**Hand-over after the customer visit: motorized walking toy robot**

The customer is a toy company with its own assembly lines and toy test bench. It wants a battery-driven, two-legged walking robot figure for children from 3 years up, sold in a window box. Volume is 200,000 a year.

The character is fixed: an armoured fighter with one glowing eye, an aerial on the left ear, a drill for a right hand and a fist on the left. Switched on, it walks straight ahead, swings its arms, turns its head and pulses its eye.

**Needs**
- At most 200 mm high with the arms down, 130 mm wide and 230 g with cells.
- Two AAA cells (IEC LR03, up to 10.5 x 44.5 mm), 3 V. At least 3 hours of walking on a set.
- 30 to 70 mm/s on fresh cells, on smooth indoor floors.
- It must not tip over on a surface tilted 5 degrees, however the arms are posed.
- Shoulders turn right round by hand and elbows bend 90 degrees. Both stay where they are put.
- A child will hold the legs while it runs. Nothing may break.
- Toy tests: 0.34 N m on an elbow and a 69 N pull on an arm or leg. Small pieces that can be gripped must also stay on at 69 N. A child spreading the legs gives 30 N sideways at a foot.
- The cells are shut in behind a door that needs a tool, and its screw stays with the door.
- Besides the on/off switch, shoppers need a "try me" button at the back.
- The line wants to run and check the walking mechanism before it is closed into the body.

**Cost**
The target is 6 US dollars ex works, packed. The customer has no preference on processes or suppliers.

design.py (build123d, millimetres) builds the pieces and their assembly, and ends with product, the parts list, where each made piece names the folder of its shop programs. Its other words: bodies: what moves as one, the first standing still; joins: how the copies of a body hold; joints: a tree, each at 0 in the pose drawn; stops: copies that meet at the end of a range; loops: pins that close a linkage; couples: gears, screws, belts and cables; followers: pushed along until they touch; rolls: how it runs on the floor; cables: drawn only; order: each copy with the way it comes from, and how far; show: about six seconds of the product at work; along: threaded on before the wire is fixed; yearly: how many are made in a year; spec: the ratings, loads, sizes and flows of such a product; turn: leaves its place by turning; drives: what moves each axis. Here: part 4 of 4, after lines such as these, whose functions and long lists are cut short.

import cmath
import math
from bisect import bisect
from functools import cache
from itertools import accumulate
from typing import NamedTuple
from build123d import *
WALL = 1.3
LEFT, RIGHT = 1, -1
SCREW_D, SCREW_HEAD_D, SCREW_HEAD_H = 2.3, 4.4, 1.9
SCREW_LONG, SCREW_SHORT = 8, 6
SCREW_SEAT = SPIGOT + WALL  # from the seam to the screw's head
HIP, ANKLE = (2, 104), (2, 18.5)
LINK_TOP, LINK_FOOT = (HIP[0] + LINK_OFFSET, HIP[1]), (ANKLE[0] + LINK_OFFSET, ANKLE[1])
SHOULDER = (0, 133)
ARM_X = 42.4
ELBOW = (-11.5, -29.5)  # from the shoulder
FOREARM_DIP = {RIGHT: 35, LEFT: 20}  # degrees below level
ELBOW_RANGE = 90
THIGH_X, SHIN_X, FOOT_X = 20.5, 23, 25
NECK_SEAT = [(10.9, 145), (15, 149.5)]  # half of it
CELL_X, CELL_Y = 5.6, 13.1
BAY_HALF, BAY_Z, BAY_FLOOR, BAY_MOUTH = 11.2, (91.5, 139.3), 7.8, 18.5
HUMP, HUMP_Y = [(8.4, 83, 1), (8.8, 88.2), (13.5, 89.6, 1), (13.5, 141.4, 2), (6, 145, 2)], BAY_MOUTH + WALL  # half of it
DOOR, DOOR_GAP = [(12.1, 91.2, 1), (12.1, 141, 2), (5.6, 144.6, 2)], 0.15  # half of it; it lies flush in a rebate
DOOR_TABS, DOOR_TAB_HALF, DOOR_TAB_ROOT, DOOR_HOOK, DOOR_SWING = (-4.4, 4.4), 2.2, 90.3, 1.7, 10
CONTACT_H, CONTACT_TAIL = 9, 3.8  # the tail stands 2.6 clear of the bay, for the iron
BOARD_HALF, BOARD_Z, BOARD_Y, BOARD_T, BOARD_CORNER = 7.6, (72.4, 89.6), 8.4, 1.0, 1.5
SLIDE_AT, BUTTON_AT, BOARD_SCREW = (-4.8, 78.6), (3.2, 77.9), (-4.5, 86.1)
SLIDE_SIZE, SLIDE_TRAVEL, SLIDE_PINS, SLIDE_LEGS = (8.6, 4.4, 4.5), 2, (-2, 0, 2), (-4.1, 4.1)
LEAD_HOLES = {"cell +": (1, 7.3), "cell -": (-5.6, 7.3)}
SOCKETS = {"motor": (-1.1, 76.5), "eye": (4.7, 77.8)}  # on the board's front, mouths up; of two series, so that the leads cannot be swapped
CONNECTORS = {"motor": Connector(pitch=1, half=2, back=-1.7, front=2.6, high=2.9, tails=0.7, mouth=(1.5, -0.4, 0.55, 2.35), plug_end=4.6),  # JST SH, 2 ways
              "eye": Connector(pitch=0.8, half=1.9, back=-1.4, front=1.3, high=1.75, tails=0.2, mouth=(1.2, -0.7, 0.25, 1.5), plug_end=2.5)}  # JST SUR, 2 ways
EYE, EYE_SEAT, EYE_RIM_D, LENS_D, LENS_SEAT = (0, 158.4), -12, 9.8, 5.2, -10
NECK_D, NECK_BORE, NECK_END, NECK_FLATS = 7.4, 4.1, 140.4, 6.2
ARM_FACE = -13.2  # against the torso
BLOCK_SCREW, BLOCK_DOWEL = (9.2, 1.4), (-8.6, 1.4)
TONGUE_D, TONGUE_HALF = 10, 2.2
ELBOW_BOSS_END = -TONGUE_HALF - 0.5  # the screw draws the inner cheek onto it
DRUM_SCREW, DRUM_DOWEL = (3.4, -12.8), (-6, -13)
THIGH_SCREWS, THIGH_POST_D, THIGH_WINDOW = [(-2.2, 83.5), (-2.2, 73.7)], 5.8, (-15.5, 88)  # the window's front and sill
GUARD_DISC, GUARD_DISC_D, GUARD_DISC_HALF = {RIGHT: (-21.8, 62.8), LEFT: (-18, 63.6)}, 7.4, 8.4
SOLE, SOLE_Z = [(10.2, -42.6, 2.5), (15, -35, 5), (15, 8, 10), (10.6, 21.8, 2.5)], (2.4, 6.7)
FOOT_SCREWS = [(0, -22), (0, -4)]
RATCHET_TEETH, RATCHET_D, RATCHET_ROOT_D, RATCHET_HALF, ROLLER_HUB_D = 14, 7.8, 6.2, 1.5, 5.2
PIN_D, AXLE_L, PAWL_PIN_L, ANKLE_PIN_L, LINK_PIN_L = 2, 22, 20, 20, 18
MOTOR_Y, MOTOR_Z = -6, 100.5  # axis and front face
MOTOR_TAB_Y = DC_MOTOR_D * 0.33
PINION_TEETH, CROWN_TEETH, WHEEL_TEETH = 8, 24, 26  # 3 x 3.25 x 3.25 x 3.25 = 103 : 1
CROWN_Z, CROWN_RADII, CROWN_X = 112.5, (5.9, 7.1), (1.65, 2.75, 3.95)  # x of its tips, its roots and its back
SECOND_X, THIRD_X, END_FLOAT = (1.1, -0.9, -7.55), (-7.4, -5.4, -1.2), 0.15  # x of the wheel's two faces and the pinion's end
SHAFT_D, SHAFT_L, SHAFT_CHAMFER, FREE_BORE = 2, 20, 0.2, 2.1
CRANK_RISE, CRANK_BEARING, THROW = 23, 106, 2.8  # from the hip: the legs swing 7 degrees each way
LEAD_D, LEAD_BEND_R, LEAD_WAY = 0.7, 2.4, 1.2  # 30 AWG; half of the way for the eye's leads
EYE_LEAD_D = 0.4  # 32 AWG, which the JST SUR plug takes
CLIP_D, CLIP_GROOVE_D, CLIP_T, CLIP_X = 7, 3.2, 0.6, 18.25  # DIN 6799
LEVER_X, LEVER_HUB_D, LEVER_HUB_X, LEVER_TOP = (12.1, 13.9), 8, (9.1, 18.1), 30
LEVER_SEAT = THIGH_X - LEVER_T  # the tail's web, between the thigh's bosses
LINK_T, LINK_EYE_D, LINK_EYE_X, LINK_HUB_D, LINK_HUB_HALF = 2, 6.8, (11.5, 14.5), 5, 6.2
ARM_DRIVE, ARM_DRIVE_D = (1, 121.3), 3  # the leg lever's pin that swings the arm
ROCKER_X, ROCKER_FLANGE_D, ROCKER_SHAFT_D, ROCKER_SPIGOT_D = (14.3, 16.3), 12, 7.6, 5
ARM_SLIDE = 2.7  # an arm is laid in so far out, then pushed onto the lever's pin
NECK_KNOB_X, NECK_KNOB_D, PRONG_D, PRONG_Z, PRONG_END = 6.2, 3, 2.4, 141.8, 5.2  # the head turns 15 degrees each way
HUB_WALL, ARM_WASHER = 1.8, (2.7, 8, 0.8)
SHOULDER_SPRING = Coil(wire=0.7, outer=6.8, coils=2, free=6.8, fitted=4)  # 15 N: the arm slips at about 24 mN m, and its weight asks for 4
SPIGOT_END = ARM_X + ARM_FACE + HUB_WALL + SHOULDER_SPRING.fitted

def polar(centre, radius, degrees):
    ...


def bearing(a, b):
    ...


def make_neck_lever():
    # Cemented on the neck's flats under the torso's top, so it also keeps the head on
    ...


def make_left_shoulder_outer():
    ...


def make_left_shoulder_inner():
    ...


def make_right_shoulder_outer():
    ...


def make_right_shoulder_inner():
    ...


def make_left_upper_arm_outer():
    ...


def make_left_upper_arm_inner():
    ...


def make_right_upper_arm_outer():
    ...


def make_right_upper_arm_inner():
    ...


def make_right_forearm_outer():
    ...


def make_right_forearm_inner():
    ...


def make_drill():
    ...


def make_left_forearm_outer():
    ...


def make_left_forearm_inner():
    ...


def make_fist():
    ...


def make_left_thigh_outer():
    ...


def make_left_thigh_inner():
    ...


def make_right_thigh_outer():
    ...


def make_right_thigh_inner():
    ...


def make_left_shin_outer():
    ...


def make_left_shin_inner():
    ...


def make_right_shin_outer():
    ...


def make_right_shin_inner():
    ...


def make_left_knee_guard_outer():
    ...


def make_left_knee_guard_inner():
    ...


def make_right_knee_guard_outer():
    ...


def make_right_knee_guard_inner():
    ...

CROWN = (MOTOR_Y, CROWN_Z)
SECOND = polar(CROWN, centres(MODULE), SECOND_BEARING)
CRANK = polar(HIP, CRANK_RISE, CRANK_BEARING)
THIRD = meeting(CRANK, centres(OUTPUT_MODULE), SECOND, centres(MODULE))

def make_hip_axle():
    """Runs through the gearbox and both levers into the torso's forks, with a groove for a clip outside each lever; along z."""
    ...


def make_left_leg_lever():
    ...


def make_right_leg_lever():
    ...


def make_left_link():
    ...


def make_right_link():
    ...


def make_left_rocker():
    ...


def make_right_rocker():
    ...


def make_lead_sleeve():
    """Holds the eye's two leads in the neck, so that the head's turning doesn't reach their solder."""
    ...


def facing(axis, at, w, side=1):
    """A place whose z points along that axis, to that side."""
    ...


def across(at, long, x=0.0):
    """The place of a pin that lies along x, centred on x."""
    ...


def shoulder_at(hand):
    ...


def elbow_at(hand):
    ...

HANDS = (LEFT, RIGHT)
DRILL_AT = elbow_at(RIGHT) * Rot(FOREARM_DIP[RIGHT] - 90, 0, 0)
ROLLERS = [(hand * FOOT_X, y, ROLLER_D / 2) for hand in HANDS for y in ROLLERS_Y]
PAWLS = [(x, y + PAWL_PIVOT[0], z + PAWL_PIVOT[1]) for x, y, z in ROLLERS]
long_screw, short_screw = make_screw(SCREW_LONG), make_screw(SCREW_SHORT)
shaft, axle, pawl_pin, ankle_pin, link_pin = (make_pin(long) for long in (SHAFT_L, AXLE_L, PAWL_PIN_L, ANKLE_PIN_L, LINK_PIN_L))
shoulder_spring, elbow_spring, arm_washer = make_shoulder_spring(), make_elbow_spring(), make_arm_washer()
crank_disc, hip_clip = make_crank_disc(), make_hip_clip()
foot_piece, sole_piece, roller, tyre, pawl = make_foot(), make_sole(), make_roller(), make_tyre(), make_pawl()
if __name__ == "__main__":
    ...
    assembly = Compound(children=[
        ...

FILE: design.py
        Pos(0, 0, NECK_END) * make_neck_lever(),  # Neck lever-1
        Pos(0, 0, NECK_END) * make_lead_sleeve(),  # Lead sleeve-1
        Location() * make_left_rocker(),  # Left rocker-1
        Location() * make_right_rocker(),  # Right rocker-1
        *[facing("x", SHOULDER, hand * (SPIGOT_END - SHOULDER_SPRING.fitted), hand) * shoulder_spring for hand in HANDS],  # Shoulder spring
        *[facing("x", SHOULDER, hand * SPIGOT_END, hand) * arm_washer for hand in HANDS],  # Arm washer
        *[facing("x", SHOULDER, hand * (SPIGOT_END + ARM_WASHER[2]), hand) * short_screw for hand in HANDS],  # Arm screw
        shoulder_at(LEFT) * make_left_shoulder_outer(),  # Left shoulder outer-1
        shoulder_at(LEFT) * make_left_shoulder_inner(),  # Left shoulder inner-1
        shoulder_at(RIGHT) * make_right_shoulder_outer(),  # Right shoulder outer-1
        shoulder_at(RIGHT) * make_right_shoulder_inner(),  # Right shoulder inner-1
        *[shoulder_at(hand) * facing("x", BLOCK_SCREW, -hand * SCREW_SEAT, -hand) * short_screw for hand in HANDS],  # Shoulder screw
        shoulder_at(LEFT) * make_left_upper_arm_outer(),  # Left upper arm outer-1
        shoulder_at(LEFT) * make_left_upper_arm_inner(),  # Left upper arm inner-1
        shoulder_at(RIGHT) * make_right_upper_arm_outer(),  # Right upper arm outer-1
        shoulder_at(RIGHT) * make_right_upper_arm_inner(),  # Right upper arm inner-1
        *[elbow_at(hand) * facing("x", (0, 0), -hand * (WALL - ELBOW_BOSS_END), -hand) * long_screw for hand in HANDS],  # Elbow screw
        *[elbow_at(hand) * facing("x", (0, 0), hand * TONGUE_HALF, hand) * elbow_spring for hand in HANDS],  # Elbow spring

        elbow_at(LEFT) * make_left_forearm_outer(),  # Left forearm outer-1
        elbow_at(LEFT) * make_left_forearm_inner(),  # Left forearm inner-1
        elbow_at(LEFT) * make_fist(),  # Fist-1
        DRILL_AT * make_right_forearm_outer(),  # Right forearm outer-1
        DRILL_AT * make_right_forearm_inner(),  # Right forearm inner-1
        DRILL_AT * facing("x", DRUM_SCREW, SCREW_SEAT) * long_screw,  # Forearm screw-1
        DRILL_AT * make_drill(),  # Drill-1
        facing("x", HIP, 0) * make_hip_axle(),  # Hip axle-1
        *[Plane((hand * CLIP_X, *HIP), x_dir=(0, 0, 1), z_dir=(hand, 0, 0)).location * hip_clip for hand in HANDS],  # Hip clip
        Location() * make_left_leg_lever(),  # Left leg lever-1
        Location() * make_right_leg_lever(),  # Right leg lever-1
        Location() * make_left_link(),  # Left link-1
        Location() * make_right_link(),  # Right link-1
        Location() * make_left_thigh_outer(),  # Left thigh outer-1
        Location() * make_left_thigh_inner(),  # Left thigh inner-1
        Location() * make_right_thigh_outer(),  # Right thigh outer-1
        Location() * make_right_thigh_inner(),  # Right thigh inner-1
        *[facing("x", at, hand * (LEVER_SEAT - SCREW_SEAT), -hand) * long_screw for hand in HANDS for at in THIGH_SCREWS],  # Thigh screw
        Location() * make_left_shin_outer(),  # Left shin outer-1
        Location() * make_left_shin_inner(),  # Left shin inner-1
        Location() * make_right_shin_outer(),  # Right shin outer-1
        Location() * make_right_shin_inner(),  # Right shin inner-1
        Pos(SHIN_X, 0, 0) * make_left_knee_guard_outer(),  # Left knee guard outer-1
        Pos(SHIN_X, 0, 0) * make_left_knee_guard_inner(),  # Left knee guard inner-1
        Pos(-SHIN_X, 0, 0) * make_right_knee_guard_outer(),  # Right knee guard outer-1
        Pos(-SHIN_X, 0, 0) * make_right_knee_guard_inner(),  # Right knee guard inner-1
        *[facing("x", GUARD_DISC[hand], hand * (SHIN_X - GUARD_DISC_HALF + 2.6), -hand) * long_screw for hand in HANDS],  # Knee screw
        *[across(ANKLE, ANKLE_PIN_L, hand * FOOT_X) * ankle_pin for hand in HANDS],  # Ankle pin
        *[across(LINK_FOOT, LINK_PIN_L, hand * FOOT_X) * link_pin for hand in HANDS],  # Link pin
        *[Pos(hand * FOOT_X, 0, 0) * foot_piece for hand in HANDS],  # Foot
        *[Pos(hand * FOOT_X, 0, 0) * sole_piece for hand in HANDS],  # Sole
        *[facing("z", (hand * FOOT_X + x, y), SOLE_Z[1] - SCREW_SEAT, -1) * short_screw for hand in HANDS for x, y in FOOT_SCREWS],  # Sole screw
        *[Pos(at) * roller for at in ROLLERS],  # Roller
        *[facing("x", (y, z), x + side * RATCHET_HALF, side) * tyre for x, y, z in ROLLERS for side in HANDS],  # Tyre
        *[across((y, z), AXLE_L, x) * axle for x, y, z in ROLLERS],  # Axle
        *[Pos(at) * pawl for at in PAWLS],  # Pawl
        *[across((y, z), PAWL_PIN_L, x) * pawl_pin for x, y, z in PAWLS],  # Pawl pin
    ])


# ================================================================ product
NAVY, PURPLE, SLATE, GREY, GOLD, SILVER, ORANGE = "#23274d plastic", "#6a6590 plastic", "#59648c plastic", "#7d8ca0 plastic", "#d9cf9f paint", "#c9ced6 paint", "#f58a3c plastic"
WHITE, BLACK = "#eeeee6 plastic", "#2a2a2e plastic"
X, Y, Z = [1, 0, 0], [0, 1, 0], [0, 0, 1]
SIDES = {LEFT: ("Left", 1), RIGHT: ("Right", 2)}  # name, and number of the copy


def made(names, material, finish, **more):
    return {name: {"folder": name.lower().replace(" ", "_"), "material": material, "finish": finish, **more} for name in names}


def bought(names, what, **more):
    return {name: {"bought": what, **more} for name in names}


def halves(*limbs):
    return [f"{side} {limb} {half}" for limb in limbs for side in ("Left", "Right") for half in ("outer", "inner")]


def copies(name, *numbers):
    return [f"{name}-{k}" for k in numbers]


def put(names, way=None, travel=30):
    step = {"put": [names] if isinstance(names, str) else list(names)}
    return {**step, "from": way, "travel": travel} if way else step


def hinge(name, on, moves, at, axis=X, **more):
    return {"name": name, "type": "hinge", "on": on, "moves": moves, "at": list(at), "axis": axis, **more}


def direction(a, b):
    return [0, *polar((0, 0), 1, bearing(a, b))]


def side_of(hand):
    """The bodies, joints, joins and steps of one side's leg and arm."""
    name, k = SIDES[hand]
    s, out, inward = name.lower(), [hand, 0, 0], [-hand, 0, 0]
    pair = lambda limb: (f"{name} {limb} outer-1", f"{name} {limb} inner-1")
    thighs, shins, guards, blocks, uppers, fores = map(pair, ("thigh", "shin", "knee guard", "shoulder", "upper arm", "forearm"))
    lever, rod, rocker_copy, hand_copy = f"{name} leg lever-1", f"{name} link-1", f"{name} rocker-1", "Fist-1" if hand == LEFT else "Drill-1"
    thigh_screws = copies("Thigh screw", 2 * k - 1, 2 * k)
    wheels = {f"{s} front": 2 * k - 1, f"{s} rear": 2 * k}
    bent = bearing((0, 0), ELBOW) + 180 - FOREARM_DIP[hand]
    elbow = (hand * ARM_X, SHOULDER[0] + ELBOW[0], SHOULDER[1] + ELBOW[1])
    bodies = {f"{s} leg": [lever, *thighs, *shins, *guards, *thigh_screws, f"Knee screw-{k}"],
              f"{s} foot": [f"Foot-{k}", f"Sole-{k}", f"Ankle pin-{k}", *(c for piece in ("Sole screw", "Axle", "Pawl pin") for c in copies(piece, *wheels.values()))],
              f"{s} link": [rod, f"Link pin-{k}"],
              f"{s} rocker": [rocker_copy, f"Shoulder spring-{k}", f"Arm washer-{k}", f"Arm screw-{k}"],
              f"{s} arm": [*blocks, *uppers, f"Shoulder screw-{k}", f"Elbow screw-{k}", f"Elbow spring-{k}"],
              f"{s} forearm": [*fores, hand_copy] + ["Forearm screw-1"] * (hand == RIGHT)}
    joints = [hinge(f"{s} hip", "torso", f"{s} leg", (hand * LEVER_X[1], *HIP)),
              hinge(f"{s} ankle", f"{s} leg", f"{s} foot", (hand * FOOT_X, *ANKLE)),
              hinge(f"{s} link", f"{s} foot", f"{s} link", (hand * FOOT_X, *LINK_FOOT)),
              hinge(f"{s} arm swing", "torso", f"{s} rocker", (hand * ROCKER_X[1], *SHOULDER)),
              hinge(f"{s} shoulder", f"{s} rocker", f"{s} arm", (hand * (ARM_X + ARM_FACE), *SHOULDER), holds_by=[f"Shoulder spring-{k}", blocks[1]]),
              hinge(f"{s} elbow", f"{s} arm", f"{s} forearm", elbow, range=[bent - ELBOW_RANGE, bent], holds_by=[f"Elbow spring-{k}", fores[0]])]
    followers = []
    for wheel, n in wheels.items():
        bodies |= {f"{wheel} roller": [f"Roller-{n}", *copies("Tyre", 2 * n - 1, 2 * n)], f"{wheel} pawl": [f"Pawl-{n}"]}
        joints += [hinge(f"{wheel} roller", f"{s} foot", f"{wheel} roller", ROLLERS[n - 1]), hinge(f"{wheel} pawl", f"{s} foot", f"{wheel} pawl", PAWLS[n - 1], range=[-1, 8])]
        followers.append({"joint": f"{wheel} pawl", "between": [f"Pawl-{n}", f"Roller-{n}"], "toward": -1})
    loops = [{"between": [f"{s} leg", "crank"], "type": "slot", "at": [hand * sum(LEVER_X) / 2, *polar(CRANK, hand * THROW, CRANK_BEARING)], "axis": X, "along": direction(HIP, CRANK)},
             {"between": [f"{s} link", "torso"], "at": [hand * sum(LINK_EYE_X) / 2, *LINK_TOP], "axis": X},
             {"between": [f"{s} rocker", f"{s} leg"], "type": "slot", "at": [hand * sum(ROCKER_X) / 2, *ARM_DRIVE], "axis": X, "along": direction(SHOULDER, ARM_DRIVE)}]
    stops = [{"joint": f"{s} elbow", "at": at, "between": [fores[0], uppers[0]]} for at in (bent - ELBOW_RANGE, bent)]
    joins = [[f"Link pin-{k}", rod, "press"], [f"Ankle pin-{k}", f"Foot-{k}", "press"], [f"Crank disc-{k}", "Crankshaft-1", "press"],
             [*shins, "glue"], [thighs[0], shins[0], "glue"], [guards[0], shins[0], "glue"], [guards[1], shins[1], "glue"],
             *([f"Tyre-{t}", f"Roller-{n}", "press"] for n in wheels.values() for t in (2 * n - 1, 2 * n))]  # the tyres are stretched on
    steps = [{"group": f"{wheel} roller", "steps": [put(f"Roller-{n}"), put(f"Tyre-{2 * n - 1}", X, 10), put(f"Tyre-{2 * n}", [-1, 0, 0], 10), put(f"Axle-{n}", X, 24)]} for wheel, n in wheels.items()]
    steps += [{"group": f"{wheel} pawl", "steps": [put(f"Pawl-{n}"), put(f"Pawl pin-{n}", X, 22)]} for wheel, n in wheels.items()]
    steps += [
        {"group": f"{s} foot", "steps": [put(f"Sole-{k}"), *(put(f"@{wheel} {part}", Z, 12) for wheel in wheels for part in ("roller", "pawl")), put(f"Foot-{k}", Z, 12),
                                         put(copies("Sole screw", *wheels.values()), [0, 0, -1], 12), put(rod, Z, 12), put(f"Link pin-{k}", out, 24), put(f"Ankle pin-{k}", out, 28)]},
        {"group": f"{s} knee guard", "steps": [put(guards[0]), put(guards[1], inward, 10), put(f"Knee screw-{k}", inward, 14)]},
        {"group": f"{s} leg", "steps": [put(f"@{s} foot"), put(thighs[0], out, 20), put(lever, inward, 12), put(thighs[1], inward, 20), put(thigh_screws, inward, 20),
                                        put(shins[0], out, 22), put(shins[1], inward, 22), put(f"@{s} knee guard", [0, -1, 0], 12)]},
        {"group": f"{s} forearm", "steps": [put(fores[0]), put(fores[1], inward, 12), put(hand_copy, [0, -1, 0], 10)] if hand == LEFT else
                                           [put(fores[0]), put(hand_copy, inward, 16), put(fores[1], inward, 16), put("Forearm screw-1", inward, 22)]},
        {"group": f"{s} upper arm", "steps": [put(uppers[0]), put(f"Elbow spring-{k}", inward, 12), put(f"@{s} forearm", inward, 28), put(uppers[1], inward, 24), put(f"Elbow screw-{k}", inward, 16)]},
        {"group": f"{s} arm", "steps": [put(rocker_copy), put(blocks[1], out, 10), put(f"Shoulder spring-{k}", out, 16), put(f"Arm washer-{k}", out, 16), put(f"Arm screw-{k}", out, 20),
                                        put(f"@{s} upper arm", out, 16), put(blocks[0], out, 20), put(f"Shoulder screw-{k}", inward, 20)]}]
    return {"bodies": bodies, "joints": joints, "loops": loops, "followers": followers, "stops": stops, "joins": joins, "steps": steps}


def lead(finish, points, in_head=0, d=LEAD_D):
    """A wire along straight runs between the points, bent round at each corner; so many of the first points move with the head."""
    path, carriers = [Vector(p) for p in points], ["head"] * in_head + ["torso"] * (len(points) - in_head)
    ways = [(b - a).normalized() for a, b in zip(path, path[1:])]
    through = [(carriers[0], path[0], ways[0])]
    for carrier, corner, come, go in zip(carriers[1:], path[1:], ways, ways[1:]):
        reach = LEAD_BEND_R * math.tan(math.radians(come.get_angle(go)) / 2)
        through += [(carrier, corner - come * reach, come), (carrier, corner + go * reach, go)]
    through.append((carriers[-1], path[-1], ways[-1]))
    return {"d": d, "finish": finish, "through": [[carrier, list(at), list(way)] for carrier, at, way in through]}


def cell_lead(name, side, finish):
    """From its hole in the board to the contact's tail; both are in the torso's back."""
    (u, v), y = LEAD_HOLES[name], BAY_FLOOR - CONTACT_TAIL + 0.8
    z = v + sum(BOARD_Z) / 2
    return lead(finish, [(-u, BOARD_Y - BOARD_T + 0.3, z), (-u, y, z), (side * CELL_X, y, BAY_Z[0])])


def to_plug(socket, pole, rising, falling, outer):
    """Up a back corner beside the motor and down again to the plug: slack to plug in with the back 30 away."""
    (x, z), series = SOCKETS[socket], CONNECTORS[socket]
    top, plug = MOTOR_Z - 1.4 + 0.8 * outer, (x + pole * series.pitch / 2, BOARD_Y - BOARD_T - series.high / 2)
    return [(*rising, 80), (*rising, top), (*falling, top), (*falling, 87.4), (*plug, z + series.plug_end + 1.2), (*plug, z + series.plug_end - 0.5)]


def eye_lead(pole, finish):
    """Through the sleeve in the neck, over the gearbox, down the way in the torso's front and under the motor; the gearbox is laid on top of it."""
    x, leg, outer = -pole * 0.4, -pole * 1.25, pole == RIGHT
    neck = [(leg, LENS_SEAT + 5.6, EYE[1]), (leg, 0, EYE[1]), (x, 0, 148)]
    way = [(x, y, z) for y, z in ((0, 136.4), (-8.6, 139.6), (-14, 139.6), (-23.4, 131), (-23.4, 123.4), (-19, 108), (-18.9, 92))]
    under = [(3.8 + x, y, 72.8) for y in (-18.4, 3.4)]
    return lead(finish, neck + way + under + to_plug("eye", pole, *(((7.1, 1.8), (1.8, 6.1)) if outer else ((6.4, 2.4), (2.6, 5.8))), outer), len(neck), EYE_LEAD_D)


def motor_lead(pole, finish):
    """Soldered to the motor before the gearbox is shut."""
    start = [(-0.8, MOTOR_Y - MOTOR_TAB_Y, 73), (-4.4, MOTOR_Y - MOTOR_TAB_Y, 72.8), (-4.4, 2.8, 72.8)] if pole == LEFT else [(-0.6, MOTOR_Y + MOTOR_TAB_Y, 73.6), (-3.2, 3.8, 73.6)]
    return lead(finish, start + to_plug("motor", pole, *(((-7.1, 2.3), (1, 6.1)) if pole == LEFT else ((-6.3, 2.8), (0.2, 6.1))), pole == LEFT))


LEGS_AND_ARMS = [side_of(hand) for hand in HANDS]
gathered = lambda key: [item for side in LEGS_AND_ARMS for item in side[key]]
TRIM = ["Left chest plate-1", "Right chest plate-1", "Belly plate-1", "Hose-1", *copies("Cartridge", 1, 2, 3)]
REDUCTION = CROWN_TEETH / PINION_TEETH * (WHEEL_TEETH / PINION_TEETH) ** 3
STRIDE = 4 * (HIP[1] - ANKLE[1]) * THROW / CRANK_RISE  # the advance in one turn of the crank

product = {
    "name": "Walking toy robot",
    "yearly": 200000,
    "pieces": {
        **made(["Torso front", "Torso back", "Cell door", "Helmet front", "Helmet back", "Left shoulder outer", "Right shoulder outer", *halves("forearm", "shin")], "ABS", NAVY),
        **made(["Left shoulder inner", "Right shoulder inner"], "PC", NAVY),
        **made(halves("upper arm"), "ABS", SLATE),
        **made([*halves("thigh"), "Foot", "Sole"], "ABS", PURPLE),
        **made(["Left chest plate", "Right chest plate", "Belly plate", *halves("knee guard")], "ABS", GOLD),
        **made(["Hose", "Cartridge", "Eye rim"], "ABS", SILVER),
        **made(["Ear cap"], "ABS", ORANGE),
        **made(["Aerial"], "PVC", ORANGE),
        **made(["Drill", "Fist"], "PVC", GREY),
        **made(["Lens"], "PC", "#ff3b1c plastic"),  # translucent
        **made(["Gearbox left", "Gearbox right"], "PC", BLACK),
        **made(["Neck lever"], "ABS", BLACK),
        **made(["Motor pinion", "Compound gear", "Third gear", "Clutch hub", "Clutch collar", "Crank disc", "Pawl"], "acetal (POM)", WHITE),
        **made([f"{side} {piece}" for piece in ("leg lever", "link", "rocker") for side in ("Left", "Right")], "acetal (POM)", BLACK),
        **made(["Crown gear", "Output gear"], "PA6", WHITE),
        **made(["Roller"], "acetal (POM)", "#565d70 plastic"),
        **made(["Tyre"], "TPE", "#565d70 rubber"),
        **made(["Crankshaft", "Hip axle"], "steel C45", "nickel"),
        **made(["Plus contact", "Minus contact", "Bridge contact"], "stainless spring steel 301", "nickel"),
        **made(["Shoulder spring", "Elbow spring", "Clutch spring"], "spring steel", "steel"),
        **made(["Cell spring"], "spring steel", "nickel"),
        **made(["Switch board"], "FR4", "green"),
        **bought(["Torso screw", "Door screw", "Gearbox screw", "Helmet screw", "Elbow screw", "Forearm screw", "Thigh screw", "Knee screw"], f"TAPPING {SCREW_D}x{SCREW_LONG}"),
        **bought(["Board screw", "Arm screw", "Shoulder screw", "Sole screw"], f"TAPPING {SCREW_D}x{SCREW_SHORT}"),
        **bought(["Gear shaft"], f"ISO2338 {SHAFT_D}x{SHAFT_L}"),
        **bought(["Axle"], f"ISO2338 {PIN_D}x{AXLE_L}"),
        **bought(["Pawl pin"], f"ISO2338 {PIN_D}x{PAWL_PIN_L}"),
        **bought(["Link pin"], f"ISO2338 {PIN_D}x{LINK_PIN_L}"),
        **bought(["Ankle pin"], f"ISO2338 {PIN_D}x{ANKLE_PIN_L}"),
        **bought(["Hip clip"], f"DIN6799 {CLIP_GROOVE_D}"),
        **bought(["Socket"], "JST SH header SM02B-SRSS-TB, 2 ways, 1 A", material="pa6", finish=WHITE, grams=0.05),
        **bought(["Plug"], "JST SH housing SHR-02V-S-B with crimp contacts, 2 ways, 1 A", material="pa6", finish=WHITE, grams=0.04),
        **bought(["Eye socket"], "JST SUR header SM02B-SURS-TF, 2 ways, 0.5 A", material="pa6", finish=WHITE, grams=0.02),
        **bought(["Eye plug"], "JST SUR housing 02SUR-32S with insulation-displacement contacts, 2 ways, 0.5 A", material="pa6", finish=WHITE, grams=0.015),
        **bought(["Arm washer"], "large washer M2.5, 2.7 x 8 x 0.8", material="steel", finish="zinc steel"),
        **bought(["Lead sleeve"], "soft PVC sleeving 2 x 4, cut to 5", material="PVC", finish=BLACK),
        **bought(["Screw retainer"], "nylon retaining washer for a 2.3 screw, 4 x 0.5", material="PA6", finish=WHITE),  # drawn with its bore at the thread's size
        **bought(["Cell"], "CELL AAA", grams=11.5),  # alkaline
        **bought(["LED"], "LED 3", finish="#ff3b1c plastic"),
        **bought(["Motor"], "small brushed DC motor 130, 3 V, 8300 rpm, knurled shaft", material="steel", finish="zinc steel", grams=16.6),
        **bought(["Motor shaft"], "small brushed DC motor 130, 3 V, 8300 rpm, knurled shaft", material="steel", finish="steel", grams=0.27),
        **bought(["Slide switch body"], "slide switch SPDT, 8.6 x 4.4, 2 mm travel, lever 4", material="zinc steel", finish="zinc steel", grams=0.37),
        **bought(["Slide switch lever"], "slide switch SPDT, 8.6 x 4.4, 2 mm travel, lever 4", material="pom", finish=BLACK, grams=0.04),
        **bought(["Demo switch body"], "tactile switch 6 x 6 x 7, surface mount, 1.6 N", material="pa6", finish=BLACK, grams=0.25),
        **bought(["Demo switch button"], "tactile switch 6 x 6 x 7, surface mount, 1.6 N", material="pom", finish="grey plastic", grams=0.058),
        **bought(["Transistor"], "NPN transistor, SOT-23, 1.5 A", material="FR4", finish=BLACK, grams=0.01),
        **bought(["Fuse"], "resettable fuse, 1206, 0.75 A", material="FR4", finish="green", grams=0.015),
    },
    "bodies": {
        "torso": ["Torso front-1"],
        # The output gear turns with the crank until the clutch slips; that slip has no joint here
        "crank": ["Crankshaft-1", "Clutch hub-1", "Output gear-1", "Clutch spring-1", "Clutch collar-1", *copies("Crank disc", 1, 2)],
        "third gear": ["Third gear-1"],
        "second gear": ["Compound gear-1"],
        "crown gear": ["Crown gear-1"],
        "rotor": ["Motor shaft-1", "Motor pinion-1"],
        "head": ["Helmet front-1", "Helmet back-1", "Helmet screw-1", "Eye rim-1", "Lens-1", "LED-1", "Ear cap-1", "Aerial-1", "Neck lever-1", "Lead sleeve-1"],
        "slider": ["Slide switch lever-1"],
        "demo button": ["Demo switch button-1"],
        **{name: members for side in LEGS_AND_ARMS for name, members in side["bodies"].items()},
    },
    # Glue is solvent cement between ABS and PVC mouldings, and a drop of adhesive at the lens, the LED and the bridge contact.
    "joins": [
        *([piece, "Torso front-1", "glue"] for piece in TRIM),
        ["Motor pinion-1", "Motor shaft-1", "press"], ["Clutch hub-1", "Crankshaft-1", "press"], ["Clutch collar-1", "Crankshaft-1", "press"],
        *([shaft, "Gearbox right-1", "press"] for shaft in copies("Gear shaft", 1, 2, 3)),
        ["Socket-1", "Switch board-1", "solder"], ["Plug-1", "Socket-1", "press"], ["Eye socket-1", "Switch board-1", "solder"], ["Eye plug-1", "Eye socket-1", "press"],
        ["Cell spring-1", "Minus contact-1", "solder"], ["Cell spring-2", "Bridge contact-1", "solder"], ["Bridge contact-1", "Torso back-1", "glue"],
        ["Slide switch body-1", "Switch board-1", "solder"], ["Demo switch body-1", "Switch board-1", "solder"],
        ["Transistor-1", "Switch board-1", "solder"], ["Fuse-1", "Switch board-1", "solder"],
        ["Eye rim-1", "Helmet front-1", "glue"], ["Lens-1", "Helmet front-1", "glue"], ["LED-1", "Lens-1", "glue"], ["Aerial-1", "Helmet front-1", "glue"],
        ["Neck lever-1", "Helmet front-1", "glue"], ["Lead sleeve-1", "Helmet front-1", "glue"],
        ["Left forearm inner-1", "Left forearm outer-1", "glue"], ["Fist-1", "Left forearm outer-1", "glue"],
        *gathered("joins"),
    ],
    "joints": [
        hinge("crank", "torso", "crank", (0, *CRANK)),
        hinge("third gear", "torso", "third gear", (THIRD_X[1], *THIRD)),
        hinge("second gear", "torso", "second gear", (SECOND_X[1], *SECOND)),
        hinge("crown gear", "torso", "crown gear", (CROWN_X[0], *CROWN)),
        hinge("motor", "torso", "rotor", (0, MOTOR_Y, MOTOR_Z), Z),
        hinge("neck", "torso", "head", (0, 0, NECK_SEAT[0][1]), Z),
        {"name": "switch", "type": "slide", "on": "torso", "moves": "slider", "at": [SLIDE_AT[0], BOARD_Y + 2.25, SLIDE_AT[1]], "axis": Z, "range": [0, SLIDE_TRAVEL]},
        {"name": "demo", "type": "slide", "on": "torso", "moves": "demo button", "at": [BUTTON_AT[0], BOARD_Y + 7, BUTTON_AT[1]], "axis": [0, -1, 0], "range": [0, 0.25]},
        *gathered("joints"),
    ],
    "stops": gathered("stops"),
    # The neck lever's knob slides both along and up between the fork's prongs
    "loops": [*gathered("loops"), {"between": ["left rocker", "head"], "type": "slot", "at": [NECK_KNOB_X, 0, PRONG_Z], "axis": Z, "along": [SHOULDER[1] - PRONG_Z, 0, NECK_KNOB_X]}],
    "couples": [
        {"follows": "third gear", "drive": "crank", "ratio": -WHEEL_TEETH / PINION_TEETH, "between": ["Third gear-1", "Output gear-1"]},
        {"follows": "second gear", "drive": "third gear", "ratio": -WHEEL_TEETH / PINION_TEETH, "between": ["Compound gear-1", "Third gear-1"]},
        {"follows": "crown gear", "drive": "second gear", "ratio": -WHEEL_TEETH / PINION_TEETH, "between": ["Crown gear-1", "Compound gear-1"]},
        {"follows": "motor", "drive": "crown gear", "ratio": CROWN_TEETH / PINION_TEETH, "between": ["Motor pinion-1", "Crown gear-1"]},
    ],
    "followers": gathered("followers"),
    # The motor has the slow winding (150 turns of 0.14) and walks at up to 8000 rpm on fresh cells. Rated: 0.55 mN m through 103 : 1 at 62%; the clutch limits the peak
    "drives": [{"joint": "crank", "by": ["Motor-1", "Motor shaft-1"], "rated": 0.035, "peak": 0.05, "speed": round(8000 * 6 / REDUCTION)}],
    "rolls": {"along": [0, -1, 0], "wheels": [[f"{side} {end} roller", *copies("Tyre", 2 * n + 1, 2 * n + 2)] for n, (side, end) in enumerate((s, e) for s in ("left", "right") for e in ("front", "rear"))]},
    # One rail: 3 V from two AAA cells in series, through a 0.75 A resettable fuse; 0.17 A walking and 0.43 A while the clutch slips.
    # The slide switch, or the demonstration button across it, passes 20 mA to the base of a 1.5 A transistor on the board, which is
    # the only driver and the stop: it carries the motor (with 100 nF and a diode across it) and the flashing LED behind 100 ohms.
    # Two leads come from the cells; the motor's two end in a keyed 1 A plug on the board, and the eye's two (10 mA) in a smaller one for 0.5 A.
    "cables": [
        cell_lead("cell +", RIGHT, "red plastic"),
        cell_lead("cell -", LEFT, "black plastic"),
        motor_lead(LEFT, "red plastic"),
        motor_lead(RIGHT, "blue plastic"),
        eye_lead(RIGHT, "yellow plastic"),
        eye_lead(LEFT, "white plastic"),
    ],
    "order": [
        {"group": "motor", "steps": [put(["Motor-1", "Motor shaft-1"]), put("Motor pinion-1", Z, 8)]},
        {"group": "crank", "steps": [put("Crank disc-2"), put("Crankshaft-1", X, 8)]},
        *gathered("steps"),
        {"group": "head", "steps": [put("Helmet front-1"), put("Eye rim-1", [0, -1, 0], 8), put("Lens-1", Y, 18), put("LED-1", Y, 18), put("Ear cap-1", Y, 10), put("Aerial-1", Y, 10),
                                    put("Lead sleeve-1", Y, 8), put("Helmet back-1", Y, 12), put("Helmet screw-1", Y, 20), put("Neck lever-1", [0, 0, -1], 8)]},
        {"group": "works", "steps": [
            put("Gearbox right-1"), put(copies("Gear shaft", 1, 2, 3), X, 24), put("Third gear-1", X, 20), put("@crank", [-1, 0, 0], 24), put("Clutch hub-1", X, 18), put("Output gear-1", X, 18),
            put("Clutch spring-1", X, 14), put("Clutch collar-1", X, 10), put("Compound gear-1", X, 20), put("@motor", X, 20), put("Crown gear-1", X, 16), put("Gearbox left-1", X, 20),
            put(copies("Gearbox screw", 1, 2, 3), X, 14), put("Crank disc-1", X, 10), put("Hip axle-1", X, 40),
            put("@left leg", X, 24), put("Hip clip-1", Z, 8), put("@right leg", [-1, 0, 0], 24), put("Hip clip-2", Z, 8)]},
        {"group": "board", "steps": [put("Switch board-1"), put(["Transistor-1", "Fuse-1"], Y, 8), put(["Socket-1", "Eye socket-1"], [0, -1, 0], 8), put(["Demo switch body-1", "Demo switch button-1"], Y, 8),
                                     put(["Slide switch body-1", "Slide switch lever-1"], Y, 8)]},
        {"group": "minus", "steps": [put("Minus contact-1"), put("Cell spring-1", Z, 6)]},
        {"group": "bridge", "steps": [put("Bridge contact-1"), put("Cell spring-2", [0, 0, -1], 6)]},
        {"group": "back", "steps": [put("Torso back-1"), *(put(piece, Y, 16) for piece in ("Plus contact-1", "@minus", "@bridge")), put("@board", [0, -1, 0], 20), put("Board screw-1", [0, -1, 0], 16),
                                    {"put": ["Plug-1", "Eye plug-1"], "path": [[0, 0, 3.1], [0, -10, 0]]}]},
        {"group": "door", "steps": [put("Cell door-1"), put("Door screw-1", Y, 10), put("Screw retainer-1", [0, -1, 0], 8)]},
        # The torso's front lies face down and is the nest for head, works and arms
        put("Torso front-1"),
        *(put(piece, [0, -1, 0], 12) for piece in TRIM),
        put("@head", Y, 30),
        put("@works", Y, 60),
        *({"put": [f"@{name.lower()} arm"], "path": [[hand * ARM_SLIDE, 0, 0], [0, 40, 0]]} for hand, (name, _) in SIDES.items()),
        put("@back", Y, 30),
        put(copies("Torso screw", 1, 2, 3, 4), Y, 24),
        put(copies("Cell", 1, 2), Y, 14),
        {"put": ["@door"], "turn": {"at": [0, HUMP_Y, DOOR[0][1]], "axis": X, "angle": -DOOR_SWING}, "path": [[0, *polar((0, 0), DOOR_HOOK - 0.2, 90 - DOOR_SWING)], [0, 12, 0]]},
    ],
    "show": [
        {"move": {"switch": SLIDE_TRAVEL}, "seconds": 0.4},
        {"light": True, "seconds": 0.3},
        {"move": {"crank": 1440, "roll": 4 * STRIDE}, "seconds": 3, "steady": True},
        {"move": {"right shoulder": -70, "right elbow": 25, "left shoulder": -100, "left elbow": -35}, "seconds": 1.1},
        {"move": {"crank": 2160, "roll": 6 * STRIDE}, "seconds": 1.5, "steady": True},
    ],
    # The loads are the torque and tension tests for toys, and a child's hands that spread the legs; arm seats and hips are alike on both sides.
    "spec": {"size": [None, None, 178], "grams": 192, "volts": 3,
             "loads": [*({"joint": f"{side} elbow", "newton_metres": 0.34} for side in ("left", "right")),
                       {"on": "Left shoulder inner-1", "newtons": 69, "way": X, "at": [ARM_X + ARM_FACE + HUB_WALL, *SHOULDER]},
                       {"on": "Foot-2", "newtons": 69, "way": [0, 0, -1], "at": [-FOOT_X, *ANKLE]},
                       {"on": "Foot-2", "newtons": 30, "way": [-1, 0, 0], "at": [-FOOT_X, *ANKLE]}]},
}
